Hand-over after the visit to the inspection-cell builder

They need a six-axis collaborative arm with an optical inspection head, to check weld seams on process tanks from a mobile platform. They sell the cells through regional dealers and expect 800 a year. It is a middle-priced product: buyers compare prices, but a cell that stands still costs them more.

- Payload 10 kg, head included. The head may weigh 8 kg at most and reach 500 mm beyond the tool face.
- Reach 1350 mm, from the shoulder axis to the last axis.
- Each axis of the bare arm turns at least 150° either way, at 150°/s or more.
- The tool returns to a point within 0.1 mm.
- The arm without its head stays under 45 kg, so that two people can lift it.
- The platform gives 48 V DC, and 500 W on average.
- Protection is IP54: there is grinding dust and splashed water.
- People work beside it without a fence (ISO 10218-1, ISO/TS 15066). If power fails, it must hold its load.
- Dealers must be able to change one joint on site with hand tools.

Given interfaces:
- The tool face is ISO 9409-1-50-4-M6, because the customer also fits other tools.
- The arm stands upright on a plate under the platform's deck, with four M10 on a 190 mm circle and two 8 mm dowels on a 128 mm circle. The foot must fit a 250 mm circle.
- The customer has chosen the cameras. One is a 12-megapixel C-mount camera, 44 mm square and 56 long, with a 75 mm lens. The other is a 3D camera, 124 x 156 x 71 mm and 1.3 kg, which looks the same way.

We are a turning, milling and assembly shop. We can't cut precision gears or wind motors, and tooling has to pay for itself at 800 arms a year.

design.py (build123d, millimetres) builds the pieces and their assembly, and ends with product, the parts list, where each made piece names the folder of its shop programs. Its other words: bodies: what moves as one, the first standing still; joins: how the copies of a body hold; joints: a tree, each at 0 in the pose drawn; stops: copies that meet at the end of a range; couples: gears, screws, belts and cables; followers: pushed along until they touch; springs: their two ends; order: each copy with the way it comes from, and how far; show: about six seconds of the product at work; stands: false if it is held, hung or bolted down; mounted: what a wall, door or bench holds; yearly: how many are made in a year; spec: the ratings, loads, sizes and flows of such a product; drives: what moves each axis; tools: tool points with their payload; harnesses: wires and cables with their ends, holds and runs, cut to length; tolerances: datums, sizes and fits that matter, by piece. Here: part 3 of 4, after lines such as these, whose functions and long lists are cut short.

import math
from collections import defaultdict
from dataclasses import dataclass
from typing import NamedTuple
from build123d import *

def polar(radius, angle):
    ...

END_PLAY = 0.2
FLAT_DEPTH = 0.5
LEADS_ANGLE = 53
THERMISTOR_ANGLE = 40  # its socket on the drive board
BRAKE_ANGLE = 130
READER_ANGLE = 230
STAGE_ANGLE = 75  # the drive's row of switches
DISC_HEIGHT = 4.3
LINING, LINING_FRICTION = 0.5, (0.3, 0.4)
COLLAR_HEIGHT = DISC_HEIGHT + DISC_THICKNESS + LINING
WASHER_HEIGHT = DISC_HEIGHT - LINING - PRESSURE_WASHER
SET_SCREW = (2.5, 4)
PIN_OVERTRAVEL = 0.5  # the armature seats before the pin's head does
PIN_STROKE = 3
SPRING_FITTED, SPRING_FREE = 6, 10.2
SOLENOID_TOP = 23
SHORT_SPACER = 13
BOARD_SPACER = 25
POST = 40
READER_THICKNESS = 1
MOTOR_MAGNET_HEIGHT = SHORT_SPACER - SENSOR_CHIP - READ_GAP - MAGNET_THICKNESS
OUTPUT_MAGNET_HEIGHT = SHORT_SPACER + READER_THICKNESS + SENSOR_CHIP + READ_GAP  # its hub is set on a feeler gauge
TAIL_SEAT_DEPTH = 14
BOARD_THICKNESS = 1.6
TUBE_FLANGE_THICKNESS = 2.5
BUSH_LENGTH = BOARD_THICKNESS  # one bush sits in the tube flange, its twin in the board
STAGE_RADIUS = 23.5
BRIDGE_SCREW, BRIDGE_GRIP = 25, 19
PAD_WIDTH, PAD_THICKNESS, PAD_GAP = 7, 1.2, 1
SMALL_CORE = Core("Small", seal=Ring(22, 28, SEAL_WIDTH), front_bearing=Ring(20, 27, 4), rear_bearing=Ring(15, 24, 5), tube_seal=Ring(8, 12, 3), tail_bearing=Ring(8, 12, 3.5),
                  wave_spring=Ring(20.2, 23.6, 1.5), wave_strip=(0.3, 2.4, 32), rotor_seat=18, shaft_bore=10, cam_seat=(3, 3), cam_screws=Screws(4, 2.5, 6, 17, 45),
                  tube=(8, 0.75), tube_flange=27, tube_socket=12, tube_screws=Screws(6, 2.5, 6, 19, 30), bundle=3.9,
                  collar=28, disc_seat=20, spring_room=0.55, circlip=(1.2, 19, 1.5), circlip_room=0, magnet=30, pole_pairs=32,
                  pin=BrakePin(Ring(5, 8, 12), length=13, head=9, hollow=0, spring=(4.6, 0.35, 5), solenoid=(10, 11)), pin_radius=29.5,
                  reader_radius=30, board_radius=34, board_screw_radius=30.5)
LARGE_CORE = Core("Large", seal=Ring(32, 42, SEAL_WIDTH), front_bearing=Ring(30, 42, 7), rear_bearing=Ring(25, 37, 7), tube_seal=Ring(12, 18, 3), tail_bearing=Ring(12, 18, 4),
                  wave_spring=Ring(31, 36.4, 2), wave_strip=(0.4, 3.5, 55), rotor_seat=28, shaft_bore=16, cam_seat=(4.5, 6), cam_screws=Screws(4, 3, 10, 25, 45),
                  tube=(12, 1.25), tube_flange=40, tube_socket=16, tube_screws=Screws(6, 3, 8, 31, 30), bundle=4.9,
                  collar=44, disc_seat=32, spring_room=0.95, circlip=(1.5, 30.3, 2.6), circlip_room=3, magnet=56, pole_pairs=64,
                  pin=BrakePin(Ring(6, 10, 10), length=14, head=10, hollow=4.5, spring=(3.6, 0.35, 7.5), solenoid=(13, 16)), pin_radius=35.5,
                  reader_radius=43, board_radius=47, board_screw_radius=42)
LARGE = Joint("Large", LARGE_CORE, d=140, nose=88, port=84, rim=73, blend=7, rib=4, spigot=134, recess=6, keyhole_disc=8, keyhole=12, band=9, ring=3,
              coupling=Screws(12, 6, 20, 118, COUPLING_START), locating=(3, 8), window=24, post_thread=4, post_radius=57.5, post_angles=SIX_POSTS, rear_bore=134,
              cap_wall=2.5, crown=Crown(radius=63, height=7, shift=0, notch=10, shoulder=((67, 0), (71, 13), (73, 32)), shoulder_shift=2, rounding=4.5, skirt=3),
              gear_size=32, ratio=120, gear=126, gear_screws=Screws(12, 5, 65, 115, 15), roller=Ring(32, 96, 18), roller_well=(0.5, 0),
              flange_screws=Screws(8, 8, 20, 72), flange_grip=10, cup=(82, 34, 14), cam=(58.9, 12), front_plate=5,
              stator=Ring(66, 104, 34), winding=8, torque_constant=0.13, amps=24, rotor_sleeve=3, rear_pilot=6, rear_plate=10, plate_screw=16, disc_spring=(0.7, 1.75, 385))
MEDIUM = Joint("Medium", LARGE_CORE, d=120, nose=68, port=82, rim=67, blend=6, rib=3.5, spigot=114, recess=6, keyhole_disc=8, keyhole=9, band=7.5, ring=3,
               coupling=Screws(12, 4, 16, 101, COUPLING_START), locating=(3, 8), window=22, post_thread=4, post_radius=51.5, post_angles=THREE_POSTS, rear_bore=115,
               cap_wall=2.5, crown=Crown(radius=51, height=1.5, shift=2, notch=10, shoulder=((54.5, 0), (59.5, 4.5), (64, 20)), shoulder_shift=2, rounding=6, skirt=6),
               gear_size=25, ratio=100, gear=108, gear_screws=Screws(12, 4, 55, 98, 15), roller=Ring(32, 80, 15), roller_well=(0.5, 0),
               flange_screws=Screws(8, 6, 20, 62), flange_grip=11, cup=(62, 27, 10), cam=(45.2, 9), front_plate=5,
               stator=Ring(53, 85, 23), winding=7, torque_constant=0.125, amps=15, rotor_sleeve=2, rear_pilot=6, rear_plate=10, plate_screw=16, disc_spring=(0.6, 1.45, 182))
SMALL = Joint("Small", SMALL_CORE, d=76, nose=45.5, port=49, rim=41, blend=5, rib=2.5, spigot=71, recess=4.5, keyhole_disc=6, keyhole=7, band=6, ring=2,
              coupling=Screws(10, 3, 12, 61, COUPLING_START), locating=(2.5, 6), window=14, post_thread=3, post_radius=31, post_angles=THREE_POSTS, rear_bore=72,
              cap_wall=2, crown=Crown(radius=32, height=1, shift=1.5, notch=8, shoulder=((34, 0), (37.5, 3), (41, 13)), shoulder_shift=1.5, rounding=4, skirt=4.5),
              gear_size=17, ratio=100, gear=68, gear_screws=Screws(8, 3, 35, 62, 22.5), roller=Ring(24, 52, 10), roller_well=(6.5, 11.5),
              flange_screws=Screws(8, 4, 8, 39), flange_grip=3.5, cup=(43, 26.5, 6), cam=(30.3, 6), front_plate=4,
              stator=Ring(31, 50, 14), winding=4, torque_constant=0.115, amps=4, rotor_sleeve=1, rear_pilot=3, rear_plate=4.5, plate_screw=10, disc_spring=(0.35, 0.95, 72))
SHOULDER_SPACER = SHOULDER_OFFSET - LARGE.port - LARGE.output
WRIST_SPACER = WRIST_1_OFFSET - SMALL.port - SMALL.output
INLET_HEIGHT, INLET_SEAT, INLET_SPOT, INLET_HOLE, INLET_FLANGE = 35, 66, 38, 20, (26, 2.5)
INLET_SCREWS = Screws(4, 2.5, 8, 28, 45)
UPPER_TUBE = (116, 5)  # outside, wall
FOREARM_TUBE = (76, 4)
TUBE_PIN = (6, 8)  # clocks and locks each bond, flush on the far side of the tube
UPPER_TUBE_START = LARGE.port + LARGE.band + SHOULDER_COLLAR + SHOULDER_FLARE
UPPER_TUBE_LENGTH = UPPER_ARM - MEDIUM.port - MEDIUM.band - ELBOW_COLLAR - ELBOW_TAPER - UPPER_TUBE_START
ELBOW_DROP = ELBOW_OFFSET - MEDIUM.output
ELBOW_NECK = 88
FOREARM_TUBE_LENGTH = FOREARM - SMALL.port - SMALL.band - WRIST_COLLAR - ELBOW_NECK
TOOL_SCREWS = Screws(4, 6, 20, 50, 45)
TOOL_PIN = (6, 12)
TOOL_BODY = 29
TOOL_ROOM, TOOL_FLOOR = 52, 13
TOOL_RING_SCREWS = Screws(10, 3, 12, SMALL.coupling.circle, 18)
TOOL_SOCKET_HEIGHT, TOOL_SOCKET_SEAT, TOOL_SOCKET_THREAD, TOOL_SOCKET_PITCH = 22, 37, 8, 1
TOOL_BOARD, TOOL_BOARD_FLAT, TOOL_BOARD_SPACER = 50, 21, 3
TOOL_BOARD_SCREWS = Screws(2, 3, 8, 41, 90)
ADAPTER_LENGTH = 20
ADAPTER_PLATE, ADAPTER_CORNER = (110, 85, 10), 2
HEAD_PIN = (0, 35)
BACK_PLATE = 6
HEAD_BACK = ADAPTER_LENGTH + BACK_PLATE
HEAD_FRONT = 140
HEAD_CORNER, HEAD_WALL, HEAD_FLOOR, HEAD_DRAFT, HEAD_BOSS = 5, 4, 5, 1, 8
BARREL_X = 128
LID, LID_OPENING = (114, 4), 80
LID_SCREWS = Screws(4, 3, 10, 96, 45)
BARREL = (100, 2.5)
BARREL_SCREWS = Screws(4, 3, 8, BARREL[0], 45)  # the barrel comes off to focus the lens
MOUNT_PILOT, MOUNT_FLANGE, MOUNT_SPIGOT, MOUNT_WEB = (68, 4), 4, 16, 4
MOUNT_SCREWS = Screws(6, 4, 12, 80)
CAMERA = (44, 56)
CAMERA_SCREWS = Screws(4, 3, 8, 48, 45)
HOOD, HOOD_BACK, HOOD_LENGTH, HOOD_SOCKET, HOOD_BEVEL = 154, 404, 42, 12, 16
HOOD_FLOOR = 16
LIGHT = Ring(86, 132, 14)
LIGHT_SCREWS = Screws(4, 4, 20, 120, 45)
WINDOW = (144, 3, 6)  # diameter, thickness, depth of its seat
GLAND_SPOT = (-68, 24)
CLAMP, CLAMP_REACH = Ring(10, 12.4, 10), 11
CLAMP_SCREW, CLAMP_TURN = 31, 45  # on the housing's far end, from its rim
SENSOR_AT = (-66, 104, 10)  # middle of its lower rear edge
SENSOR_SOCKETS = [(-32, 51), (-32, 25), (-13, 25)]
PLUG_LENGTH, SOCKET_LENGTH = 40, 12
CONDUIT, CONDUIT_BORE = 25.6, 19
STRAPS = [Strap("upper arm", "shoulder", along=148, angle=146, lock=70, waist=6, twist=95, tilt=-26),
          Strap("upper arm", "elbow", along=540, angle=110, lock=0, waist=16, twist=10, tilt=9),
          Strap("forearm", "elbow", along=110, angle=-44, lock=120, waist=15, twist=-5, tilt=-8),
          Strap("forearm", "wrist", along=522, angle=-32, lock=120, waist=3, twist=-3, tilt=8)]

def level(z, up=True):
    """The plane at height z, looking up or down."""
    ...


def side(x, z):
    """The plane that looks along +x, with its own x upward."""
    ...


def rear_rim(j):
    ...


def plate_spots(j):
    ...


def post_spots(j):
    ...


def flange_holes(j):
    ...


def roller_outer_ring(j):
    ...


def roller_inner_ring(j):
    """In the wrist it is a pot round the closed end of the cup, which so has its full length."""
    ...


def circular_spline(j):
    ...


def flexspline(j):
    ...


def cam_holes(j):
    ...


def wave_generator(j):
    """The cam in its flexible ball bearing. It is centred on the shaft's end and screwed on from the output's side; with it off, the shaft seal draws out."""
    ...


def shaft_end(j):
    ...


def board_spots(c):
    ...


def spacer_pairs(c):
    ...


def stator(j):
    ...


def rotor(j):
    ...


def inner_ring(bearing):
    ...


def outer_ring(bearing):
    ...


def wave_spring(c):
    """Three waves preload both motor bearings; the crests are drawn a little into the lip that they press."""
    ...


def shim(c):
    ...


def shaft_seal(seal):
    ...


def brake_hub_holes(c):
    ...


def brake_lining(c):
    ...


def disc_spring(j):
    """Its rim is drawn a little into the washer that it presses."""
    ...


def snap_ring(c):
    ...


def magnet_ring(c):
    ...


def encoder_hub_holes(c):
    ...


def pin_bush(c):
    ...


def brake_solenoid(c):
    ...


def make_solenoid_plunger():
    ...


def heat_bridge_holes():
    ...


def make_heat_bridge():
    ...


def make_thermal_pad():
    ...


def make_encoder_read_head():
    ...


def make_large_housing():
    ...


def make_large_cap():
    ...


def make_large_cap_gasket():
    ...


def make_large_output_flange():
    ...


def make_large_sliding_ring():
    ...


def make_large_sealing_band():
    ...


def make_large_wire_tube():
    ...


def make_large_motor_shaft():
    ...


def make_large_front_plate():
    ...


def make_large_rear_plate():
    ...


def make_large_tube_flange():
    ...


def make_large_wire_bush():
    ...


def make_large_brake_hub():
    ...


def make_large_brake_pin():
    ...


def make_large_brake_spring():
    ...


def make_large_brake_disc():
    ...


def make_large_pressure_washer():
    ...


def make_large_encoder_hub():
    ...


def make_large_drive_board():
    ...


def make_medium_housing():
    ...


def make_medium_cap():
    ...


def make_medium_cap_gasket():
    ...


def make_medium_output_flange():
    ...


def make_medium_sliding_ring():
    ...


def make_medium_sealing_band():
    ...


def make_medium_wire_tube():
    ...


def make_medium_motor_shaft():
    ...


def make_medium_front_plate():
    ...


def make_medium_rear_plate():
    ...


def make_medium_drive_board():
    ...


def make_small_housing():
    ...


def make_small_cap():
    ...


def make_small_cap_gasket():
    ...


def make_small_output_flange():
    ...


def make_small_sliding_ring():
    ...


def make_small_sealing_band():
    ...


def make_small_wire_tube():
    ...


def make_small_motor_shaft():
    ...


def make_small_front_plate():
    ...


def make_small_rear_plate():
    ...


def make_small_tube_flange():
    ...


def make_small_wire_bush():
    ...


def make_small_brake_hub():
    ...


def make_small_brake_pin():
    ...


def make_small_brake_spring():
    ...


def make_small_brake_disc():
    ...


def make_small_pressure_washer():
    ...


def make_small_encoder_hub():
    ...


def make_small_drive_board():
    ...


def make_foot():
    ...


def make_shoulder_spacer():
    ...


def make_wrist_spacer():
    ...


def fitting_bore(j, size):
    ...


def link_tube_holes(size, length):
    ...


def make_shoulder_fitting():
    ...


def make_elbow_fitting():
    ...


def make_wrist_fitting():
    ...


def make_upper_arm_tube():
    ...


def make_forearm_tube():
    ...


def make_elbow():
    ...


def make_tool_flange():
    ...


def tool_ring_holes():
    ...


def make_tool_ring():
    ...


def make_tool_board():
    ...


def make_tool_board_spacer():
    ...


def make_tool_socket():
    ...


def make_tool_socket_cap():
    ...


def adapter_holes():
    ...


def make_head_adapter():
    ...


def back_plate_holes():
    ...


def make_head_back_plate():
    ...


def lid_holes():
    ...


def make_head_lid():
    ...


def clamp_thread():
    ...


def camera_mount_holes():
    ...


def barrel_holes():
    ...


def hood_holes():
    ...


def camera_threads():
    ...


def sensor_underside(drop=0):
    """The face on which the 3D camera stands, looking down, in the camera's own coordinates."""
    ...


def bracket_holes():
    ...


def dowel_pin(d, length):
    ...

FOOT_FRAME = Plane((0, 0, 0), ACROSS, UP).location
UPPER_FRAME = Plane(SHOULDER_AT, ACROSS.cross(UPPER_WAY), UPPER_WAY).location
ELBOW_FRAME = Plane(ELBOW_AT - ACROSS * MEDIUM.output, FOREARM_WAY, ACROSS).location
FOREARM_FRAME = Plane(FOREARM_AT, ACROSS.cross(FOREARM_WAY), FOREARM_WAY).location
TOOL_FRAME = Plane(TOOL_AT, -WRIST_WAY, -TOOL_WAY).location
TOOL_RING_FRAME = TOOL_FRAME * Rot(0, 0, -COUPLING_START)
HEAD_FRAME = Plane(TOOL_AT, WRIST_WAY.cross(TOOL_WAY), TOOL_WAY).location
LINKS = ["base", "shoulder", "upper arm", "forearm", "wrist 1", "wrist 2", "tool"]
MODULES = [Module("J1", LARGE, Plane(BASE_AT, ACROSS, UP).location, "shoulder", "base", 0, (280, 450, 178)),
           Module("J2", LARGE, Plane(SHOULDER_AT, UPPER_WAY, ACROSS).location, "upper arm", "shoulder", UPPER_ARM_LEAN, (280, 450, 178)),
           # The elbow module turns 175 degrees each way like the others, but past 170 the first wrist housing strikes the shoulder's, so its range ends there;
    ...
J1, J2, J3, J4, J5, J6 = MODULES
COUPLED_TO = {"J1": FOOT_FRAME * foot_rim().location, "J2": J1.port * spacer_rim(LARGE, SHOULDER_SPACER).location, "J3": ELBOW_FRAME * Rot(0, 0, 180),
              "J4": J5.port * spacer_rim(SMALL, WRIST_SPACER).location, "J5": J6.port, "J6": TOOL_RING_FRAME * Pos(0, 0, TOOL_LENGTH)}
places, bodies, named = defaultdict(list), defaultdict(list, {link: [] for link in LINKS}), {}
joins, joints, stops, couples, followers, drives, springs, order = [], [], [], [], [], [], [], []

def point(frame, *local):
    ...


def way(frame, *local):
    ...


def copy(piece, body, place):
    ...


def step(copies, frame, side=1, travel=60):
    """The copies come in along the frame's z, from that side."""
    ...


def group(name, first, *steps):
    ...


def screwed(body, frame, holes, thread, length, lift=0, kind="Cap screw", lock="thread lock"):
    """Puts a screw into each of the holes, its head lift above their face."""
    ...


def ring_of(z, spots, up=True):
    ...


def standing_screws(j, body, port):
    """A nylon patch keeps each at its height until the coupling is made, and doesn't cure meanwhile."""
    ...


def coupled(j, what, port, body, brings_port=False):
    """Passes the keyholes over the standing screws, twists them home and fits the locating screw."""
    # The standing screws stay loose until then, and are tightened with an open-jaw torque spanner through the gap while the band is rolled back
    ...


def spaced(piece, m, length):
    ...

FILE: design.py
def build_module(m, port_steps):
    """Places one joint module, declares its axis, rotor and brake, and builds it aside without its cap."""
    j, c, frame = m.size, m.size.core, m.frame
    out, deck = COUPLED_TO[m.name] * Pos(0, 0, j.output), frame * Pos(0, 0, j.deck)
    spin, slip, catch, push = (f"{m.name} {body}" for body in ("rotor", "brake disc", "brake pin", "plunger"))
    brake, reader = deck * Rot(0, 0, BRAKE_ANGLE) * Pos(c.pin_radius, 0), deck * Rot(0, 0, READER_ANGLE) * Pos(c.reader_radius, 0, SHORT_SPACER)
    stage, p = deck * Rot(0, 0, STAGE_ANGLE - 90), {}
    for size, body, place, heights in [
        (j, m.case, frame, {"housing": 0, "stator": 0, "crossed roller outer ring": 0, "circular spline": 0, "front plate": 0, "rear plate": 0, "sliding ring": -j.nose, "cap": 0, "drive board": j.deck + BOARD_SPACER}),
        (j, m.case, frame * rear_rim(j).location, {"cap gasket": 0}),
        (c, m.case, frame, {"shaft seal": j.gear_back, "front bearing outer ring": j.front_bearing, "rear bearing outer ring": j.rear_bearing - END_PLAY, "wave spring": j.bearing_top}),
        (j, m.output, out, {"crossed roller inner ring": 0, "flexspline": 0, "output flange": 0, "sealing band": -j.output, "wire tube": j.tube_front}),
        (c, m.output, out, {"tube flange": j.flange_face, "wire bush": j.flange_face, "encoder hub": j.deck, "output encoder ring": j.deck + OUTPUT_MAGNET_HEIGHT}),
        (c, m.output, out, {"tail bearing inner ring": shaft_end(j) - TAIL_SEAT_DEPTH}),
        (j, spin, frame, {"wave generator": 0, "motor shaft": 0, "rotor": 0, "disc spring": j.deck + WASHER_HEIGHT}),
        (c, spin, frame, {"front bearing inner ring": j.front_bearing, "rear bearing inner ring": j.rear_bearing - END_PLAY, "tube seal": j.cam_face, "tail bearing outer ring": shaft_end(j) - TAIL_SEAT_DEPTH}),
        (c, spin, deck, {"shim": j.bearing_top - j.deck, "brake hub": 0, "motor encoder ring": MOTOR_MAGNET_HEIGHT}),
        (c, spin, deck, {"brake lining": DISC_HEIGHT - LINING, "pressure washer": WASHER_HEIGHT, "snap ring": WASHER_HEIGHT - c.spring_room - c.circlip[0]}),
        (c, slip, deck, {"brake disc": DISC_HEIGHT}),
        (c, m.case, brake, {"brake solenoid": 0, "brake spring": c.pin.floor, "pin bush": -c.pin.bush.width}),
        (c, catch, brake, {"brake pin": PIN_OVERTRAVEL}),
        (c, push, brake, {"solenoid plunger": 0}),
    ]:
        p |= {part: copy(f"{size.name} {part}", body, place * Pos(0, 0, z)) for part, z in heights.items()}
    p |= {"read head": copy("Encoder read head", m.case, reader), "board bush": copy(f"{c.name} wire bush", m.case, deck * level(BOARD_SPACER + BOARD_THICKNESS, up=False).location)}
    p["collar lining"] = copy(f"{c.name} brake lining", spin, deck * Pos(0, 0, COLLAR_HEIGHT - LINING))
    named[m.name] = p
    joins.extend([p[a], p[b], how] for a, b, how in [
        ("stator", "housing", "glue"), ("rotor", "motor shaft", "glue"), ("shaft seal", "front plate", "press"), ("tube seal", "motor shaft", "press"),
        ("front bearing inner ring", "motor shaft", "press"), ("rear bearing inner ring", "motor shaft", "press"),
        ("front bearing outer ring", "front plate", "glue"), ("tail bearing outer ring", "motor shaft", "glue"),
        ("sealing band", "output flange", "press"),  # it is stretched on and held by its own tension
        ("snap ring", "brake hub", "snap"), ("motor encoder ring", "brake hub", "glue"), ("output encoder ring", "encoder hub", "glue"),
        ("pin bush", "housing" if j.pin_in_housing else "rear plate", "press"), ("wire tube", "tube flange", "press"),
        ("brake lining", "pressure washer", "glue"), ("collar lining", "brake hub", "glue"), ("cap gasket", "cap", "glue"),
        ("wire bush", "tube flange", "snap"), ("board bush", "drive board", "snap")])

    parent, child = sorted((m.case, m.output), key=LINKS.index)
    axis, stroke = ({"at": point(place, 0, 0, 0), "axis": way(frame, 0, 0, 1)} for place in (frame, brake))
    # The ranges are the bare arm's; head, conduit and deck allow less
    joints.extend([{"name": m.name, "type": "hinge", "on": parent, "moves": child, **axis, "range": [-m.travel - m.pose, m.travel - m.pose]},
                   {"name": spin, "type": "hinge", "on": m.case, "moves": spin, **axis},
                   {"name": slip, "type": "hinge", "on": spin, "moves": slip, **axis, "holds_by": [p["brake lining"], p["brake disc"]]},  # slips when the pin stops it at speed
                   {"name": push, "type": "slide", "on": m.case, "moves": push, **stroke, "range": [0, PIN_STROKE], "holds_by": "load"},  # its coil holds it down, the pin lifts it
                   {"name": catch, "type": "slide", "on": m.case, "moves": catch, **stroke, "range": [-PIN_OVERTRAVEL, PIN_STROKE]}])
    stops.extend({"joint": push, "at": end, "between": [p["solenoid plunger"], p["brake solenoid"]]} for end in (0, PIN_STROKE))
    followers.append({"joint": catch, "between": [p["brake pin"], p["solenoid plunger"]], "toward": 1})
    springs.append({"copy": p["brake spring"], "from": [m.case, point(brake, 0, 0, c.pin.floor)], "to": [catch, point(brake, 0, 0, c.pin.floor + SPRING_FITTED)]})
    couples.append({"follows": spin, "drive": m.name, "ratio": j.ratio if child == m.case else -j.ratio, "between": [p["wave generator"], p["flexspline"]], "unit": True})
    drives.append({"joint": m.name, "by": [p["stator"], p["rotor"]], **dict(zip(("rated", "peak", "speed"), m.rating)), "brake": True})

    def from_rear(*parts):
        return step([p.get(part, part) for part in parts], frame, 1, 1.2 * j.d)

    def from_nose(*parts):
        return step([p.get(part, part) for part in parts], frame, -1, 1.6 * j.d)

    def on_deck(spots, thread, length, lift=0, kind="Spacer", lock="thread lock"):
        return screwed(m.case, deck, ring_of(0, spots), thread, length, lift, kind, lock)

    pairs, cooling = spacer_pairs(c), []
    if c is LARGE_CORE:
        bridge, pad = copy("Heat bridge", m.case, stage), copy("Thermal pad", m.case, stage * Pos(0, STAGE_RADIUS, BOARD_SPACER - PAD_GAP))
        joins.append([pad, bridge, "glue"])
        cooling = [from_rear(bridge), screwed(m.case, stage, heat_bridge_holes()[0], 3, BRIDGE_SCREW), from_rear(pad)]
    sealed = group(f"{m.name} front plate", p["front plate"], from_nose("shaft seal"))
    shaft = group(f"{m.name} motor shaft", p["motor shaft"], from_nose("tube seal"), from_rear("tail bearing inner ring", "tail bearing outer ring"))
    gear = group(f"{m.name} gear", [p[part] for part in ("circular spline", "crossed roller outer ring", "crossed roller inner ring", "flexspline", "wave generator")],
                 from_rear(shaft), screwed(spin, frame, cam_holes(j)[0], *c.cam_screws[1:3]) | {"travel": j.d}, from_rear(sealed),
                 from_rear("front bearing inner ring", "front bearing outer ring"), from_rear("rotor"))
    lined = group(f"{m.name} pressure washer", p["pressure washer"], from_rear("brake lining"))
    clutch = group(f"{m.name} brake hub", p["brake hub"], *map(from_nose, ("collar lining", "brake disc", lined, "disc spring", "snap ring")))
    duct = group(f"{m.name} wire tube", p["tube flange"], from_rear("wire tube"))
    dial = group(f"{m.name} encoder hub", p["encoder hub"], from_nose("output encoder ring"))
    return group(
        m.name, p["housing"], from_nose("stator"), from_nose(gear),
        screwed(m.case, frame, ring_of(j.roller_front, j.gear_screws.spots, up=False), *j.gear_screws[1:3]),
        from_rear("rear bearing inner ring", "rear bearing outer ring"), from_rear("wave spring"), from_rear("rear plate"), on_deck(plate_spots(j), j.post_thread, j.plate_screw, kind="Cap screw"),
        from_nose("sliding ring"), from_nose("output flange"), screwed(m.output, out, flange_holes(j)[0], *j.flange_screws[1:3]), from_nose("sealing band"),
        from_rear("pin bush"), from_rear("brake spring"), from_rear("brake pin"), from_rear("shim"), from_rear(clutch),
        *(screwed(spin, deck, hole, *SET_SCREW, (c.hub_seat - c.collar) / 2 - FLAT_DEPTH + SET_SCREW[1], "Set screw") for hole in brake_hub_holes(c)), from_rear("motor encoder ring"),
        on_deck(pairs, 3, SHORT_SPACER), from_rear("brake solenoid", "solenoid plunger"), from_rear("read head"), on_deck(pairs, 3, 8, SHORT_SPACER + READER_THICKNESS, "Cap screw"),
        from_nose(duct), screwed(m.output, out, flange_holes(j)[1], *c.tube_screws[1:3], TUBE_FLANGE_THICKNESS, "Countersunk screw"), from_rear(dial),
        screwed(m.output, out * Pos(0, 0, j.deck), encoder_hub_holes(c)[0], *SET_SCREW, SET_SCREW[1] - 4.5, "Set screw"),
        *cooling, on_deck(board_spots(c), 3, BOARD_SPACER), on_deck(post_spots(j), j.post_thread, POST, lock="nylon patch"),
        from_rear("drive board"), on_deck(board_spots(c), 3, 8, BOARD_SPACER + BOARD_THICKNESS, "Cap screw"), from_rear("board bush"), from_nose("wire bush"), *port_steps)


def closed(m):
    """Liquid thread lock would crack the cap."""
    j, p = m.size, named[m.name]
    lid = group(f"{m.name} cap", p["cap"], step(p["cap gasket"], m.frame, -1))
    return [step(lid, m.frame), screwed(m.case, m.frame, ring_of(j.cap_seat, post_spots(j)), j.post_thread, 8, lock="nylon patch")]


def banded(j, fitting, body, port):
    band = copy(f"{j.name} sealing band", body, port)
    joins.append([band, fitting, "press"])  # it is stretched on and held by its own tension
    return step(band, port, -1)


def pinned(link, pipe, frame, holes, ends):
    """The pins go in while the adhesive is wet."""
    for hole, end in zip(holes, ends):
        face = frame * hole.face.location
        pin = copy("Tube pin", link, face * Pos(0, 0, -TUBE_PIN[1] - END_PLAY))
        joins.extend([[pin, pipe, "press"], [pin, end, "press"]])
        yield step(pin, face, travel=20)


def build_upper_arm():
    link = "upper arm"
    pipe, lower, upper = copy("Upper arm tube", link, UPPER_FRAME * Pos(0, 0, UPPER_TUBE_START)), copy("Shoulder fitting", link, J2.port), copy("Elbow fitting", link, J3.port)
    joins.extend([[lower, pipe, "glue"], [upper, pipe, "glue"]])
    return group(link, pipe, step(lower, J2.port, -1), step(upper, J3.port, -1),
                 *pinned(link, pipe, places["Upper arm tube"][0], link_tube_holes(UPPER_TUBE, UPPER_TUBE_LENGTH), (lower, upper)), banded(LARGE, lower, link, J2.port), banded(MEDIUM, upper, link, J3.port))


def build_forearm():
    link = "forearm"
    pipe, bend, end = copy("Forearm tube", link, FOREARM_FRAME * Pos(0, 0, ELBOW_NECK)), copy("Elbow", link, ELBOW_FRAME), copy("Wrist fitting", link, J4.port)
    joins.extend([[bend, pipe, "glue"], [end, pipe, "glue"]])
    return group(link, bend, step(pipe, FOREARM_FRAME), step(end, J4.port, -1), *pinned(link, pipe, places["Forearm tube"][0], link_tube_holes(FOREARM_TUBE, FOREARM_TUBE_LENGTH), (bend, end)),
                 banded(SMALL, end, link, J4.port), standing_screws(MEDIUM, link, COUPLED_TO["J3"]))


def build_tool_end():
    link, frame, floor = "tool", TOOL_FRAME, TOOL_FLOOR + TOOL_BOARD_SPACER
    socket = frame * side(TOOL_SOCKET_SEAT, TOOL_SOCKET_HEIGHT).location
    return group("tool end", copy("Tool flange", link, frame),
                 step([copy("Tool board spacer", link, frame * Pos(x, y, TOOL_FLOOR)) for x, y in TOOL_BOARD_SCREWS.spots], frame),
                 step(copy("Tool board", link, frame * Pos(0, 0, floor)), frame),
                 screwed(link, frame, ring_of(floor + BOARD_THICKNESS, TOOL_BOARD_SCREWS.spots), *TOOL_BOARD_SCREWS[1:3]),
                 step(copy("Tool socket", link, socket), socket), step(copy("Tool socket cap", link, socket * Pos(0, 0, 2)), socket), step(copy("Tool ring", link, TOOL_RING_FRAME), frame),
                 screwed(link, TOOL_RING_FRAME, tool_ring_holes()[0], *TOOL_RING_SCREWS[1:3], kind="Countersunk screw"), standing_screws(SMALL, link, COUPLED_TO["J6"]))


SOCKET_FRAMES = [HEAD_FRAME * Pos(SENSOR_AT) * Pos(x, y) * Rot(180, 0, 0) for x, y in SENSOR_SOCKETS]
GLAND_FRAME = HEAD_FRAME * Pos(*GLAND_SPOT, ADAPTER_LENGTH) * Rot(180, 0, 0)
CLAMP_FRAME = HEAD_FRAME * Pos(0, 0, HEAD_BACK) * clamp_thread().face.location * Rot(0, 0, CLAMP_TURN)
MOUNT_FRAME = HEAD_FRAME * Pos(BARREL_X, 0, HEAD_FRONT)
HOOD_FRAME = HEAD_FRAME * Pos(BARREL_X, 0, HOOD_BACK)


def build_head():
    link, frame = "tool", HEAD_FRAME
    plate, case, optics, sensor = frame * Pos(0, 0, ADAPTER_LENGTH), frame * Pos(0, 0, HEAD_BACK), MOUNT_FRAME * Pos(0, 0, -MOUNT_PILOT[1]), frame * Pos(SENSOR_AT)
    barrel, lid = MOUNT_FRAME * Pos(0, 0, MOUNT_FLANGE), plate * Pos(BARREL_X, 0, -LID[1])
    joins.extend([["Hood-1", "Barrel-1", "glue"], ["Window-1", "Hood-1", "glue"], ["Tool pin-1", "Head adapter-1", "press"], ["Tool pin-2", "Head adapter-1", "press"]])
    adapter = group("adapter", copy("Head adapter", link, frame), step(copy("Tool pin", link, frame * Pos(0, -TOOL_SCREWS.circle / 2, -TOOL_PIN[1] / 2)), frame, -1),
                    step(copy("Tool pin", link, plate * Pos(*HEAD_PIN, -adapter_holes()[1].depth)), frame))
    back = group("back plate", copy("Head back plate", link, plate), step(copy("Cable gland", link, GLAND_FRAME), GLAND_FRAME))
    camera = group("camera", copy("Camera mount", link, MOUNT_FRAME), step(copy("Camera", link, optics), frame, -1),
                   screwed(link, optics, camera_threads()[0], *CAMERA_SCREWS[1:3], MOUNT_WEB), step([copy("Lens", link, optics), copy("Lens glass", link, optics)], frame))
    front = group("head housing", copy("Head housing", link, case), step(camera, frame, travel=90),
                  screwed(link, MOUNT_FRAME, camera_mount_holes()[0], *MOUNT_SCREWS[1:3], HEAD_FLOOR),
                  step(copy("Barrel", link, barrel), frame, travel=130),
                  *(screwed(link, barrel, hole, *BARREL_SCREWS[1:3], kind="Countersunk screw") for hole in barrel_holes()), step(copy("Hood", link, HOOD_FRAME), frame),
                  step(copy("Ring light", link, HOOD_FRAME * Pos(0, 0, HOOD_FLOOR)), frame), screwed(link, HOOD_FRAME, hood_holes()[0], *LIGHT_SCREWS[1:3], LIGHT.width),
                  step(copy("Window", link, HOOD_FRAME * Pos(0, 0, HOOD_LENGTH - WINDOW[2])), frame))
    scanner = group("3D camera", copy("3D camera", link, sensor), step([copy("Camera socket", link, place) for place in SOCKET_FRAMES], frame, -1),
                    step(copy("Sensor bracket", link, frame), sensor * sensor_underside().location), screwed(link, frame, bracket_holes()[1], 5, 10))
    head = group("head", front, step(back, frame, -1), screwed(link, plate, back_plate_holes()[2], 4, 16, kind="Countersunk screw"),
                 step(scanner, sensor * sensor_underside().location, -1), screwed(link, frame, bracket_holes()[0], 5, 10),
                 step(copy("Head lid", link, lid), frame, -1), screwed(link, lid, lid_holes()[0], *LID_SCREWS[1:3], kind="Countersunk screw"))
    return [step(adapter, frame), screwed(link, frame, adapter_holes()[0], *TOOL_SCREWS[1:3]), step(head, frame), screwed(link, frame, adapter_holes()[2], 5, ADAPTER_PLATE[2] + BACK_PLATE),
            step([copy("Camera plug", link, place * Pos(0, 0, SOCKET_LENGTH)) for place in SOCKET_FRAMES], frame, -1, 12),
            step(copy("Cable clamp", link, CLAMP_FRAME), CLAMP_FRAME, travel=20), screwed(link, CLAMP_FRAME, ring_of(CLAMP.outside - CLAMP.bore, [(0, 0)]), 4, 8, lock="nylon patch")]


STRAP_FRAMES = {s: (FOREARM_FRAME if s.link == "forearm" else UPPER_FRAME) * Pos(0, 0, s.along) * Rot(0, 0, s.angle) for s in STRAPS}


def build_robot():
    foot, inlet = copy("Foot", "base", FOOT_FRAME), FOOT_FRAME * side(INLET_SEAT, INLET_HEIGHT).location
    first = build_module(J1, spaced("Shoulder spacer", J1, SHOULDER_SPACER))
    second, third, fourth = (build_module(m, [standing_screws(m.size, m.case, m.port)]) for m in (J2, J3, J4))
    fifth = build_module(J5, spaced("Wrist spacer", J5, WRIST_SPACER))
    sixth = build_module(J6, [standing_screws(SMALL, J6.case, J6.port)])
    upper_arm, forearm, tool_end, head = build_upper_arm(), build_forearm(), build_tool_end(), build_head()
    straps = [copy(s.piece, s.link, frame) for s, frame in STRAP_FRAMES.items()]
    joins.extend([name, f"{s.link.capitalize()} tube-1", "tie"] for name, s in zip(straps, STRAPS))
    order.extend([
        {"put": [foot]}, step(copy("Foot socket", "base", inlet), inlet),
        screwed("base", inlet, ring_of(INLET_FLANGE[1], INLET_SCREWS.spots), *INLET_SCREWS[1:3]), standing_screws(LARGE, "base", COUPLED_TO["J1"]),
        *coupled(LARGE, first, COUPLED_TO["J1"], "base"),
        *coupled(LARGE, second, COUPLED_TO["J2"], "shoulder"),
        *coupled(LARGE, upper_arm, J2.port, "upper arm"),
        *coupled(MEDIUM, third, J3.port, "upper arm", brings_port=True),
        *coupled(MEDIUM, forearm, COUPLED_TO["J3"], "forearm", brings_port=True),
        *coupled(SMALL, fourth, J4.port, "forearm", brings_port=True),
        *coupled(SMALL, fifth, COUPLED_TO["J4"], "wrist 1", brings_port=True),
        *coupled(SMALL, sixth, COUPLED_TO["J5"], "wrist 2", brings_port=True),
        *coupled(SMALL, tool_end, COUPLED_TO["J6"], "tool", brings_port=True),
        *(one for m in MODULES for one in closed(m)), *head, {"put": straps, "in_place": "tied"}])


build_robot()

# ================================================================ Wiring inside the arm
# Rails   48 V, 20 A without end and 40 A for the second that a move lasts, 10 A in the mean: from the control cabinet, behind its slow 20 A fuse and its emergency stop contactor,
#         to the foot socket, whose shell earths the foot. It passes from drive board to drive board on AWG14 as far as the elbow, whose 12 A fuse guards the thinner wires
#         of forearm and wrist, and ends on the tool board behind a 2 A fuse. On a stop the drives slow the arm before the contactor opens.
#         12 V, 0.9 A and 3.3 V, 0.2 A: stepped down on each drive board, for gates, brake and read head (which makes its own 5 V), and for the controller.
#         24 V, 0.8 A: stepped down on the tool board for the tool socket.
#         24 V, 1.5 A: from the cell's own supply, through the conduit, to the 3D camera (1 A). Its second port passes gigabit Ethernet and PoE into the head
#         on all four pairs; the camera takes 4 W and feeds the ring light's 6 W from its light output.
# Motor   three half bridges of the joint's drive board, J5, by the stator's own leads. At 75% in the gear, 24, 15 and 4 A give 281, 141 and 34.5 N m;
#         at top speed the windings make 39.6, 39.7 and 38.9 V peak between lines, of the 45 V that the bridges can give.
#         Polymer hybrid capacitors on each board take the bridges' ripple current.
# Heat    a thermistor in the winding, J8, and one beside the switches.
# Monitor a second controller on each drive board checks currents, temperatures and encoders, and cuts the 12 V of gates and brake by itself.
# Brake   low side switch, J6, by the solenoid's own leads: 0.67 A to push the pin out, chopped to 0.3 A to hold it; without 48 V the spring lifts the pin into the disc.
# Encoder motor and output sensors on the read head, SPI on J7, by a seven wire lead.
# Bus     CAN pair, twisted from plug to plug, beside the 48 V pair: J3 through the wire tube and J4 through the side port, ended on the tool board.
#         Both are threaded through the bare tube on the bench, CAN plug first. The slit bushes then go round them with the joint at mid travel, so that the
#         fine-stranded wires twist by the same amount each way: 1020, 1160 and 1720 degrees a metre, where they bear 1430, 1430 and 1910.
#         A joint comes off with these leads in it; they part at the next board, or at the plug pairs in foot and elbow.
ENCODER_WIRES = {"+12V": "red", "GND": "black", "SCK": "yellow", "MISO": "green", "MOSI": "blue", "CS_MOTOR": "white", "CS_OUTPUT": "grey"}
TOOL_WIRES = {"GND": "white", "+24V": "brown", "OUT0": "green", "OUT1": "yellow", "IN0": "grey", "IN1": "pink", "AIN0": "blue", "AIN1": "red"}
LINK_CORES = [("DA+", 1, "white-orange"), ("DA-", 2, "orange"), ("DB+", 3, "white-green"), ("DB-", 6, "green"),  # from pins 1 to 8 of the X-coded M12 to T568B
              ("DD+", 7, "white-brown"), ("DD-", 8, "brown"), ("DC-", 5, "white-blue"), ("DC+", 4, "blue")]
MOTOR_WIRE = {"Large": "AWG12", "Medium": "AWG14", "Small": "AWG22"}
MOTOR_LEAD = {"Large": 85, "Medium": 80, "Small": 75}
THERMISTOR_LEAD = {"Large": 85, "Medium": 80, "Small": 65}
BRAKE_LEAD, ENCODER_LEAD, TOOL_LEAD = 27, 32, 25
LARGE_TAILS, SMALL_TAILS = (25, 28), (19, 25)  # supply and CAN, from their sockets to the bush in the board
CAN_PAIR = 1.75
TOOL_LOOPS = ([(4, 8, -4), (6, 16, 0), (-4, 19, 2), (-12, 11, 2), (-7, 3, -1)], [(-10, -12, 3), (0, -18, 3), (11, -15, 2), (11, -7, 0), (4, -2, -1)])  # slack to plug in the tool end before it is coupled
TWIST_SLACK = 0.5
BOARD_TOP = BOARD_SPACER + BOARD_THICKNESS
HOUSED_LATER = {"fitted_in_place": True}  # the lead is threaded first
CONDUIT_START = ((-231, -38, 5), (0.23, 0.62, 1))  # place and heading: it rises from the mounting face through the platform's deck
CONDUIT_END = ((-351, 70, 362), (-0.68, 0.68, 0.27))
# From hold to hold: the free length, and the way that the conduit takes. It is long enough for the whole travel of J1, J2 and J3;
# the slack of the first span lies on the deck behind the shoulder
CONDUIT_SPANS = [(1090, [(-205, -15, 110), (-150, 45, 150), (-105, 140, 125), (-85, 260, 110), (-40, 380, 110), (20, 460, 160), (40, 460, 255), (0, 370, 315)]),
                 (486, [(-55, 170, 350), (-55, 180, 450), (-50, 210, 550), (-15, 255, 630)]),
                 (558, [(5, 315, 790), (0, 290, 880), (0, 200, 920), (-5, 100, 860)]),
                 (413, [(-102, 42, 668), (-165, 50, 585), (-222, 50, 500)]), (98, [])]
# Over the tool flange, with its slack hanging behind the head. It follows the whole travel of J4 and J6;
# the head would strike the forearm toward the ends of J5's, so while it is fitted the cell keeps J5 within -15 to 140 degrees of this pose
WRIST_LOOP = (670, [(110, -35, -5), (55, 15, -5), (0, 46, -5), (-70, 35, -10), (-130, -20, -5), (-150, -130, 60), (-130, -105, 135), (-104, -43, 84)])
FORK = (-80, 72, -32)


def around(m, radius, angle, height):
    """A point of a module, by its height above the rear plate."""
    return point(m.frame, *polar(radius, angle), m.size.deck + height)


def socket_of(m, ref):
    return {"board": named[m.name]["drive board"], "ref": ref}


def terminal(m, ref):
    """The large terminals take ferrules to 2.5 mm2, the wrist's bare strands to 1.5 under a wire guard."""
    return socket_of(m, ref) | ({"by": "screw"} if m.size is SMALL else {})


def joint_harnesses(m):
    j, c, p = m.size, m.size.core, named[m.name]
    clamp = {"Large": {"by": "screw"}, "Medium": {}, "Small": {"by": "spring", "out": way(m.frame, 0, 0, 1)}}[j.name]
    radial_frame = m.frame * Rot(0, 0, LEADS_ANGLE)
    over = [around(m, 29, LEADS_ANGLE + 3, BOARD_TOP + 11), around(m, 24, LEADS_ANGLE + 14, BOARD_TOP + 14.5)] if c is SMALL_CORE else [around(m, c.board_radius + 4, LEADS_ANGLE + 12, BOARD_TOP + 4)]

    def harness(name, end, ref, run, wires):
        return {"name": f"{m.name} {name}", "after": p["drive board"], "ends": {name: end, "drive": socket_of(m, ref) | (clamp if name == "motor" else {})}, "runs": [[name, *run, "drive"]],
                "wires": [[net, f"{name}.{pin}", f"drive.{pin}", *kind] for pin, (net, *kind) in enumerate(wires, 1)]}

    def from_winding(rise):
        return {"on": p["stator"], "by": "lead", "at": around(m, j.stator.outside / 2 - 2, LEADS_ANGLE, j.stack_back + rise - j.deck), "out": way(radial_frame, 1, 0, 0), "row": way(radial_frame, 0, 1, 0)}

    return [harness("motor", from_winding(0.35 * j.winding),
                    "J5", [MOTOR_LEAD[j.name], around(m, j.leads_radius, LEADS_ANGLE, -j.rear_plate), around(m, j.leads_radius, LEADS_ANGLE, BOARD_SPACER - 5), *over],
                    [(f"PHASE_{phase}", f"{MOTOR_WIRE[j.name]} {colour} PTFE", j.amps) for phase, colour in zip("UVW", ("red", "white", "black"))]),
            harness("thermistor", from_winding(j.winding - 0.5),
                    "J8", [THERMISTOR_LEAD[j.name], *(around(m, j.leads_radius - 1.5, LEADS_ANGLE - 4, z) for z in (-j.rear_plate, BOARD_TOP + 4)), around(m, c.thermistor_radius + 3, THERMISTOR_ANGLE + 3, BOARD_TOP + 12)],
                    [("T_WINDING", "AWG30 white PTFE", 0.01), ("GND", "AWG30 black PTFE", 0.01)]),
            harness("brake", {"on": p["brake solenoid"], "by": "lead", "at": around(m, c.pin_radius + 3.5, BRAKE_ANGLE, SOLENOID_TOP), "out": way(m.frame, 0, 0, 1), "row": way(m.frame, *polar(1, BRAKE_ANGLE + 90), 0)},
                    "J6", [BRAKE_LEAD, around(m, c.pin_radius + 3.5, BRAKE_ANGLE, BOARD_TOP + 6), around(m, c.pin_radius - 2, BRAKE_ANGLE + 2, BOARD_TOP + 12)],
                    [("+12V_SAFE", "AWG28 red PTFE", 0.3), ("BRAKE", "AWG28 blue PTFE", 0.3)]),
            harness("encoder", {"board": p["read head"], "ref": "J1", "after": p["read head"]},
                    "J7", [ENCODER_LEAD, around(m, c.reader_radius + 2, READER_ANGLE, BOARD_TOP + 5), around(m, c.reader_radius - 3, READER_ANGLE, BOARD_TOP + 12)],
                    [(net, f"AWG30 {colour} PTFE", 0.06 if net in ("+12V", "GND") else 0.01) for net, colour in ENCODER_WIRES.items()])]


def centre_tails(m):
    """The supply's and the CAN pair's end, each with its way over the board to the bush in its middle."""
    return ((terminal(m, "J1") | {"out": way(m.frame, 1, 0, 0)}, [around(m, 5, 150, BOARD_TOP + 11)]),
            (socket_of(m, "J3"), [around(m, 0.16 * m.size.core.board_radius, 270, BOARD_TOP + 13)]))


def port_tails(m, height=0):
    """The same, from the board down past the rear plate and out through the window of the side port."""
    j = m.size
    down = j.window_floor + (3 if j is SMALL else 4.5)
    window = [around(m, down, 0, BOARD_SPACER - 5), point(m.frame, down, 0, max(j.rear_seat, height + 8)), point(m.frame, j.port - j.recess - 3, 0, height)]
    return (terminal(m, "J2"), window), (socket_of(m, "J4"), [around(m, j.core.board_radius - 7, -14, BOARD_TOP + 12), *window])


def plug_pair(body, frame, middle, sign, mate, points=()):
    """One half of the inline plugs for supply and CAN, which lie along the frame's x, either side of its middle plane. They mate once that group is put."""
    bus_name, end, step_name = mate
    return [({"by": plug, "at": point(frame, middle[0], flip * middle[1], middle[2]), "out": way(frame, sign, 0, 0), "row": way(frame, 0, 1, 0), "body": body,
              "mates": f"{bus_name} {line}.{end}", "after": step_name}, [point(frame, x, flip * y, z) for x, y, z in points])
            for plug, line, flip in (("XT60", "supply", 1), ("JST SM 2", "CAN", -1))]


def plugged_after(step_name, tails):
    return [(end | {"after": step_name}, points) for end, points in tails]


def bushes(m):
    """The holds at the two ends of the wire tube, the board's first. They grip the supply's wires; the CAN pair slides in the gap beside these."""
    j, p = m.size, named[m.name]
    return {name: [{"by": p[name], "after": p[name], "at": point(m.frame, 0, 0, z), "along": way(m.frame, 0, 0, 1)}, point(m.frame, 0, (CAN_PAIR - j.core.bundle) / 2, z)]
            for name, z in (("board bush", j.deck + BOARD_TOP - BUSH_LENGTH / 2), ("wire bush", j.flange_face + BUSH_LENGTH / 2))}


def taped(fitting, frame, bore, z):
    return [{"by": "tape", "on": fitting, "after": fitting, "at": point(frame, *polar(bore / 2 - lift, angle), z), "along": way(frame, 0, 0, 1)} for lift, angle in ((2.5, 0), (1, 15))]


def bus(name, after, gauge, amps, first, stations, second, lengths, trunks=(), plus="+48V"):
    """One link of the chain as two harnesses: the 48 V pair, in a braid along the arm's tubes, and the twisted CAN pair. At each station a pair has a hold, or a point that it passes."""
    lines = {"supply": [(plus, f"{gauge} red", amps), ("GND", f"{gauge} black", amps)], "CAN": [("CAN_H", "AWG26 white", 0.05), ("CAN_L", "AWG26 blue", 0.05)]}
    for n, (line, wires) in enumerate(lines.items()):
        (start, lead_in), (end, lead_out) = first[n], second[n]
        holds = {station: both[n] for station, both in stations.items() if isinstance(both[n], dict)}
        names, spans = ["in", *holds, "out"], [[lengths[n], *lead_in], *([length] for length in trunks), [lengths[n - 2], *lead_out[::-1]]]
        if not holds:
            spans = [[sum(lengths[n::2]) + sum(trunks), *lead_in, *(both[n] for both in stations.values()), *lead_out[::-1]]]
        runs = [{"via": [a, *span, b]} | ({"cover": "twisted"} if line == "CAN" else {"cover": "braid"} if span[0] > UPPER_TUBE_LENGTH else {}) for a, b, span in zip(names, names[1:], spans)]
        yield {"name": f"{name} {line}", "after": after, "ends": {"in": start, "out": end}, "holds": holds, "runs": runs,
               "wires": [[net, f"in.{pin}", f"out.{pin}", f"{kind} PTFE flex", load] for pin, (net, kind, load) in enumerate(wires, 1)]}


def joint_bus(m, gauge, amps, far_ends, lengths, plus="+48V"):
    """From the module's board through its wire tube."""
    j = m.size
    twisting = round(j.deck + BOARD_TOP - j.flange_face - BUSH_LENGTH + TWIST_SLACK, 1)
    return bus(m.name, named[m.name]["drive board"], gauge, amps, centre_tails(m), bushes(m), far_ends, (*(SMALL_TAILS if j is SMALL else LARGE_TAILS), *lengths), [twisting], plus)

def arm_harnesses():
    inlet = [({"on": "Foot socket-1", "by": "solder", "at": point(FOOT_FRAME, INLET_SEAT - 14, 0, INLET_HEIGHT + rise), "out": way(FOOT_FRAME, -1, 0, 0), "row": way(FOOT_FRAME, 0, 1, 0), "pitch": 5.5}, [])
             for rise in (-4.8, 4.8)]
    tool = [({"board": "Tool board-1", **plug}, [point(TOOL_FRAME, x, y, TOOL_BODY + z) for x, y, z in loop])
            for plug, loop in zip(({"ref": "J1", "out": way(TOOL_FRAME, 1, 0, 0)}, {"ref": "J2"}), TOOL_LOOPS)]
    outlet = {"on": "Tool socket-1", "by": "lead", "at": point(TOOL_FRAME, TOOL_SOCKET_SEAT - 7, 0, TOOL_SOCKET_HEIGHT), "out": way(TOOL_FRAME, -1, 0, 0), "row": way(TOOL_FRAME, 0, 1, 0), "pitch": 0.8}
    in_foot, in_elbow = ("base", FOOT_FRAME, (-5, 22, 22)), ("forearm", ELBOW_FRAME, (55, 10, -ELBOW_DROP))
    upper_arm = {"lower": taped("Shoulder fitting-1", J2.port, fitting_bore(LARGE, UPPER_TUBE), 18), "upper": taped("Elbow fitting-1", J3.port, fitting_bore(MEDIUM, UPPER_TUBE), 10)}
    return [*bus("Foot", "Foot socket-1", "AWG14", 20, inlet, {}, plug_pair(*in_foot, 1, ("J1", "out", "@J1")), (52, 60)),
            *joint_bus(J1, "AWG14", 20, plug_pair(*in_foot, -1, ("Foot", "out", "@J1"), [(-35, 12, 22), (-22, 3, 24), (-4, 1, 34)]), (90, 90)),
            *joint_bus(J2, "AWG14", 20, plugged_after("@J2", port_tails(J1)), (120, 130)),
            *bus("Upper arm", "Elbow fitting-1", "AWG14", 20, plugged_after("@upper arm", port_tails(J2, 40)), upper_arm, plugged_after("@J3", port_tails(J3, 33)), (87, 102, 82, 97), [470]),
            *joint_bus(J3, "AWG14", 12, plug_pair(*in_elbow, -1, ("Forearm", "in", "@forearm"), [(10, 4, -37)]), (75, 75), plus="+48V_OUT>+48V"),
            *bus("Forearm", "Wrist fitting-1", "AWG16", 12, plug_pair(*in_elbow, 1, ("J3", "out", "@forearm")), {"wrist": taped("Wrist fitting-1", J4.port, fitting_bore(SMALL, FOREARM_TUBE), 8)},
                 plugged_after("@J4", port_tails(J4, 17)), (500, 500, 57, 77)),
            *joint_bus(J4, "1 mm2", 8.1, plugged_after("@J5", port_tails(J5)), (93, 108)),
            *joint_bus(J5, "1 mm2", 4.4, plugged_after("@J6", port_tails(J6)), (63, 83)),
            *joint_bus(J6, "1 mm2", 0.6, tool, (72, 68), plus="+48V>+48V_IN"),
            {"name": "Tool socket", "after": "Tool socket-1", "ends": {"socket": outlet, "board": {"board": "Tool board-1", "ref": "J3", **HOUSED_LATER}},
             "runs": [["socket", TOOL_LEAD, point(TOOL_FRAME, 22, 0, TOOL_SOCKET_HEIGHT + 2), point(TOOL_FRAME, 17, 0, TOOL_BODY), "board"]],
             "wires": [[net, f"socket.{pin}", f"board.{pin}", f"AWG28 {colour} PTFE", 0.8 if pin < 3 else 0.1] for pin, (net, colour) in enumerate(TOOL_WIRES.items(), 1)]}]


def head_harnesses():
    def head(*local):
        return point(HEAD_FRAME, *local)

    back, camera_back = way(HEAD_FRAME, 0, 0, -1), HEAD_FRONT - MOUNT_PILOT[1] - CAMERA[1]
    data, supply, link = ({"on": f"Camera socket-{n}", "drawn": f"Camera plug-{n}", "by": by, "at": point(frame, 0, 0, SOCKET_LENGTH + PLUG_LENGTH - 6), "out": back}
                          for n, (frame, by) in enumerate(zip(SOCKET_FRAMES, ("M12 8", "M12 4", "M12 8")), 1))
    holds = {f"strap {n}": {"by": f"{s.piece}-1", "at": point(frame * s.eye, 0, 0, 0), "along": way(frame * s.eye, 0, 0, 1)} for n, (s, frame) in enumerate(STRAP_FRAMES.items(), 1)}
    holds["mouth"] = {"at": list(CONDUIT_END[0]), "along": list(CONDUIT_END[1])}
    conduit = ["cell", *(item for (length, points), hold in zip(CONDUIT_SPANS, holds) for item in (length, *map(list, points), hold))]
    holds["wrist"] = {"by": "Cable clamp-1", "at": point(CLAMP_FRAME, -CLAMP_REACH, 0, CLAMP.outside / 2), "along": way(CLAMP_FRAME, 0, 1, 0)}
    holds["fork"] = {"at": head(*FORK), "along": way(HEAD_FRAME, -0.3, 0.8, -0.5)}
    return [{"name": "Dress pack", "ends": {"cell": {"by": "open", "at": list(CONDUIT_START[0]), "out": list(CONDUIT_START[1])}, "data": data, "supply": supply}, "holds": holds,
             "runs": [{"via": conduit, "cover": f"conduit {CONDUIT_BORE}"}, {"via": ["mouth", WRIST_LOOP[0], *(head(*p) for p in WRIST_LOOP[1]), "wrist", 126, "fork"], "cover": "braid"},
                      ["fork", 115, head(-98, 130, -57), "data"], ["fork", 82, head(-97, 112, -53), "supply"]],
             "cables": [{"kind": "black Cat6 robot cable", "d": 5, "from": "cell", "to": "data"},
                        {"kind": "2x0.5 robot cable", "d": 5, "from": "cell", "to": "supply", "cores": [["+24V", "1", "1", "brown", 1.5], ["0V", "3", "3", "blue", 1.5]]}]},
            {"name": "Camera link", "after": "@back plate",
             "ends": {"sensor": link | HOUSED_LATER | {"after": "Camera plug-3"}, "network": {"on": "Camera-1", "by": "RJ45", "at": head(BARREL_X, 9, camera_back), "out": back}},
             "holds": {"gland": {"by": "Cable gland-1", "at": point(GLAND_FRAME, 0, 0, 7), "along": back}},
             "runs": [["sensor", 185, head(-76, 104, -67), head(-70, 40, -52), "gland", 255, head(-40, 22, 58), head(30, 15, 50), head(105, 9, 32), "network"]],
             "cables": [{"kind": "black 4x2x0.14 screened Cat6 cable", "d": 5, "from": "sensor", "to": "network",
                         "cores": [[net, str(pin), str(to), colour, 0.12] for pin, (net, to, colour) in enumerate(LINK_CORES, 1)]}]},
            # A turn of the lead round the lens lets the barrel be drawn 130 forward, clear of the lens; its plug lies behind the lid
            {"name": "Light lead", "after": "Ring light-1",
             "ends": {"light": {"on": "Ring light-1", "by": "lead", "at": point(HOOD_FRAME, 0, -LIGHT.bore / 2 - 1, HOOD_FLOOR), "out": back, "row": way(HEAD_FRAME, 1, 0, 0)},
                      "plug": {"on": "Camera-1", "by": "JST PH 2", "at": head(BARREL_X, -14, camera_back), "out": back}},
             "holds": {name: {"by": "tape", "on": "Barrel-1", "at": point(MOUNT_FRAME, 0, 1.5 - BARREL[0] / 2 + BARREL[1], z), "along": back} for name, z in (("front", 200), ("rear", 110))},
             "runs": [["light", 84, "front", 91, "rear", 400, *(point(MOUNT_FRAME, *polar(38, 270 + 60 * k), 88 - 9 * k) for k in range(1, 7)), point(MOUNT_FRAME, 0, -CAMERA[0] / 2 - 5, 0), head(BARREL_X, -32, camera_back), head(BARREL_X, -24, camera_back - 18), "plug"]],
             "wires": [["LED+", "light.1", "plug.1", "AWG26 red PTFE", 0.25], ["LED-", "light.2", "plug.2", "AWG26 black PTFE", 0.25]]}]


harnesses = [*(harness for m in MODULES for harness in joint_harnesses(m)), *arm_harnesses(), *head_harnesses()]


def copies(name, piece):
    return [place * piece for place in places[name]]


if __name__ == "__main__":
    assembly = Compound(children=[
        *copies("Large housing", make_large_housing()),  # Large housing
        *copies("Large cap", make_large_cap()),  # Large cap
        *copies("Large cap gasket", make_large_cap_gasket()),  # Large cap gasket
        *copies("Large output flange", make_large_output_flange()),  # Large output flange
        *copies("Large sliding ring", make_large_sliding_ring()),  # Large sliding ring
        *copies("Large sealing band", make_large_sealing_band()),  # Large sealing band
        *copies("Large wire tube", make_large_wire_tube()),  # Large wire tube
        *copies("Large motor shaft", make_large_motor_shaft()),  # Large motor shaft
        *copies("Large front plate", make_large_front_plate()),  # Large front plate
        *copies("Large rear plate", make_large_rear_plate()),  # Large rear plate
        *copies("Large crossed roller outer ring", roller_outer_ring(LARGE)),  # Large crossed roller outer ring
        *copies("Large crossed roller inner ring", roller_inner_ring(LARGE)),  # Large crossed roller inner ring
        *copies("Large circular spline", circular_spline(LARGE)),  # Large circular spline
        *copies("Large flexspline", flexspline(LARGE)),  # Large flexspline
        *copies("Large wave generator", wave_generator(LARGE)),  # Large wave generator
        *copies("Large stator", stator(LARGE)),  # Large stator
        *copies("Large rotor", rotor(LARGE)),  # Large rotor
        *copies("Large disc spring", disc_spring(LARGE)),  # Large disc spring
        *copies("Large tube flange", make_large_tube_flange()),  # Large tube flange
        *copies("Large wire bush", make_large_wire_bush()),  # Large wire bush
        *copies("Large brake hub", make_large_brake_hub()),  # Large brake hub
        *copies("Large brake disc", make_large_brake_disc()),  # Large brake disc
        *copies("Large pressure washer", make_large_pressure_washer()),  # Large pressure washer
        *copies("Large brake lining", brake_lining(LARGE_CORE)),  # Large brake lining
        *copies("Large wave spring", wave_spring(LARGE_CORE)),  # Large wave spring
        *copies("Large shim", shim(LARGE_CORE)),  # Large shim
        *copies("Large encoder hub", make_large_encoder_hub()),  # Large encoder hub
        *copies("Large drive board", make_large_drive_board()),  # Large drive board
        *copies("Large shaft seal", shaft_seal(LARGE_CORE.seal)),  # Large shaft seal
        *copies("Large front bearing inner ring", inner_ring(LARGE_CORE.front_bearing)),  # Large front bearing inner ring
        *copies("Large front bearing outer ring", outer_ring(LARGE_CORE.front_bearing)),  # Large front bearing outer ring
        *copies("Large rear bearing inner ring", inner_ring(LARGE_CORE.rear_bearing)),  # Large rear bearing inner ring
        *copies("Large rear bearing outer ring", outer_ring(LARGE_CORE.rear_bearing)),  # Large rear bearing outer ring
        *copies("Large tube seal", shaft_seal(LARGE_CORE.tube_seal)),  # Large tube seal
        *copies("Large tail bearing inner ring", inner_ring(LARGE_CORE.tail_bearing)),  # Large tail bearing inner ring
        *copies("Large tail bearing outer ring", outer_ring(LARGE_CORE.tail_bearing)),  # Large tail bearing outer ring
        *copies("Large brake pin", make_large_brake_pin()),  # Large brake pin
        *copies("Large brake spring", make_large_brake_spring()),  # Large brake spring
        *copies("Large pin bush", pin_bush(LARGE_CORE)),  # Large pin bush
        *copies("Large brake solenoid", brake_solenoid(LARGE_CORE)),  # Large brake solenoid
        *copies("Large solenoid plunger", make_solenoid_plunger()),  # Large solenoid plunger
        *copies("Large snap ring", snap_ring(LARGE_CORE)),  # Large snap ring
        *copies("Large motor encoder ring", magnet_ring(LARGE_CORE)),  # Large motor encoder ring
        *copies("Large output encoder ring", magnet_ring(LARGE_CORE)),  # Large output encoder ring
        *copies("Medium housing", make_medium_housing()),  # Medium housing
        *copies("Medium cap", make_medium_cap()),  # Medium cap
        *copies("Medium cap gasket", make_medium_cap_gasket()),  # Medium cap gasket
        *copies("Medium output flange", make_medium_output_flange()),  # Medium output flange
        *copies("Medium sliding ring", make_medium_sliding_ring()),  # Medium sliding ring
        *copies("Medium sealing band", make_medium_sealing_band()),  # Medium sealing band
        *copies("Medium wire tube", make_medium_wire_tube()),  # Medium wire tube
        *copies("Medium motor shaft", make_medium_motor_shaft()),  # Medium motor shaft
        *copies("Medium front plate", make_medium_front_plate()),  # Medium front plate
        *copies("Medium rear plate", make_medium_rear_plate()),  # Medium rear plate
        *copies("Medium crossed roller outer ring", roller_outer_ring(MEDIUM)),  # Medium crossed roller outer ring
        *copies("Medium crossed roller inner ring", roller_inner_ring(MEDIUM)),  # Medium crossed roller inner ring
        *copies("Medium circular spline", circular_spline(MEDIUM)),  # Medium circular spline
        *copies("Medium flexspline", flexspline(MEDIUM)),  # Medium flexspline
        *copies("Medium wave generator", wave_generator(MEDIUM)),  # Medium wave generator
        *copies("Medium stator", stator(MEDIUM)),  # Medium stator
        *copies("Medium rotor", rotor(MEDIUM)),  # Medium rotor
        *copies("Medium disc spring", disc_spring(MEDIUM)),  # Medium disc spring
        *copies("Medium drive board", make_medium_drive_board()),  # Medium drive board
        *copies("Small housing", make_small_housing()),  # Small housing
        *copies("Small cap", make_small_cap()),  # Small cap
        *copies("Small cap gasket", make_small_cap_gasket()),  # Small cap gasket
        *copies("Small output flange", make_small_output_flange()),  # Small output flange
        *copies("Small sliding ring", make_small_sliding_ring()),  # Small sliding ring
        *copies("Small sealing band", make_small_sealing_band()),  # Small sealing band
        *copies("Small wire tube", make_small_wire_tube()),  # Small wire tube
        *copies("Small motor shaft", make_small_motor_shaft()),  # Small motor shaft
        *copies("Small front plate", make_small_front_plate()),  # Small front plate
        *copies("Small rear plate", make_small_rear_plate()),  # Small rear plate
        *copies("Small crossed roller outer ring", roller_outer_ring(SMALL)),  # Small crossed roller outer ring
        *copies("Small crossed roller inner ring", roller_inner_ring(SMALL)),  # Small crossed roller inner ring
        *copies("Small circular spline", circular_spline(SMALL)),  # Small circular spline
        *copies("Small flexspline", flexspline(SMALL)),  # Small flexspline
        *copies("Small wave generator", wave_generator(SMALL)),  # Small wave generator
        *copies("Small stator", stator(SMALL)),  # Small stator
        *copies("Small rotor", rotor(SMALL)),  # Small rotor
        *copies("Small disc spring", disc_spring(SMALL)),  # Small disc spring
        *copies("Small tube flange", make_small_tube_flange()),  # Small tube flange
        *copies("Small wire bush", make_small_wire_bush()),  # Small wire bush
        *copies("Small brake hub", make_small_brake_hub()),  # Small brake hub
        *copies("Small brake disc", make_small_brake_disc()),  # Small brake disc
        *copies("Small pressure washer", make_small_pressure_washer()),  # Small pressure washer
        *copies("Small brake lining", brake_lining(SMALL_CORE)),  # Small brake lining
        *copies("Small wave spring", wave_spring(SMALL_CORE)),  # Small wave spring
        *copies("Small shim", shim(SMALL_CORE)),  # Small shim
        *copies("Small encoder hub", make_small_encoder_hub()),  # Small encoder hub
        *copies("Small drive board", make_small_drive_board()),  # Small drive board
        *copies("Small shaft seal", shaft_seal(SMALL_CORE.seal)),  # Small shaft seal
        *copies("Small front bearing inner ring", inner_ring(SMALL_CORE.front_bearing)),  # Small front bearing inner ring
        *copies("Small front bearing outer ring", outer_ring(SMALL_CORE.front_bearing)),  # Small front bearing outer ring
        *copies("Small rear bearing inner ring", inner_ring(SMALL_CORE.rear_bearing)),  # Small rear bearing inner ring
        *copies("Small rear bearing outer ring", outer_ring(SMALL_CORE.rear_bearing)),  # Small rear bearing outer ring
        *copies("Small tube seal", shaft_seal(SMALL_CORE.tube_seal)),  # Small tube seal
        *copies("Small tail bearing inner ring", inner_ring(SMALL_CORE.tail_bearing)),  # Small tail bearing inner ring
        *copies("Small tail bearing outer ring", outer_ring(SMALL_CORE.tail_bearing)),  # Small tail bearing outer ring
        *copies("Small brake pin", make_small_brake_pin()),  # Small brake pin
        *copies("Small brake spring", make_small_brake_spring()),  # Small brake spring
        *copies("Small pin bush", pin_bush(SMALL_CORE)),  # Small pin bush
        *copies("Small brake solenoid", brake_solenoid(SMALL_CORE)),  # Small brake solenoid
        *copies("Small solenoid plunger", make_solenoid_plunger()),  # Small solenoid plunger
        *copies("Small snap ring", snap_ring(SMALL_CORE)),  # Small snap ring
        *copies("Small motor encoder ring", magnet_ring(SMALL_CORE)),  # Small motor encoder ring
        *copies("Small output encoder ring", magnet_ring(SMALL_CORE)),  # Small output encoder ring
        *copies("Foot", make_foot()),  # Foot
        *copies("Shoulder spacer", make_shoulder_spacer()),  # Shoulder spacer
        *copies("Heat bridge", make_heat_bridge()),  # Heat bridge
        *copies("Thermal pad", make_thermal_pad()),  # Thermal pad
        *copies("Encoder read head", make_encoder_read_head()),  # Encoder read head
        *copies("Wrist spacer", make_wrist_spacer()),  # Wrist spacer
        *copies("Upper arm tube", make_upper_arm_tube()),  # Upper arm tube
        *copies("Shoulder fitting", make_shoulder_fitting()),  # Shoulder fitting
        *copies("Elbow fitting", make_elbow_fitting()),  # Elbow fitting
        *copies("Forearm tube", make_forearm_tube()),  # Forearm tube
        *copies("Elbow", make_elbow()),  # Elbow
        *copies("Wrist fitting", make_wrist_fitting()),  # Wrist fitting
        *copies("Tube pin", dowel_pin(*TUBE_PIN)),  # Tube pin
        *copies("Tool flange", make_tool_flange()),  # Tool flange
        *copies("Tool board spacer", make_tool_board_spacer()),  # Tool board spacer
        *copies("Tool board", make_tool_board()),  # Tool board
        *copies("Tool socket", make_tool_socket()),  # Tool socket
        *copies("Tool socket cap", make_tool_socket_cap()),  # Tool socket cap
        *copies("Tool ring", make_tool_ring()),  # Tool ring
        *copies("Head adapter", make_head_adapter()),  # Head adapter
        *copies("Tool pin", dowel_pin(*TOOL_PIN)),  # Tool pin
        *copies("Head back plate", make_head_back_plate()),  # Head back plate
        *copies("Head lid", make_head_lid()),  # Head lid
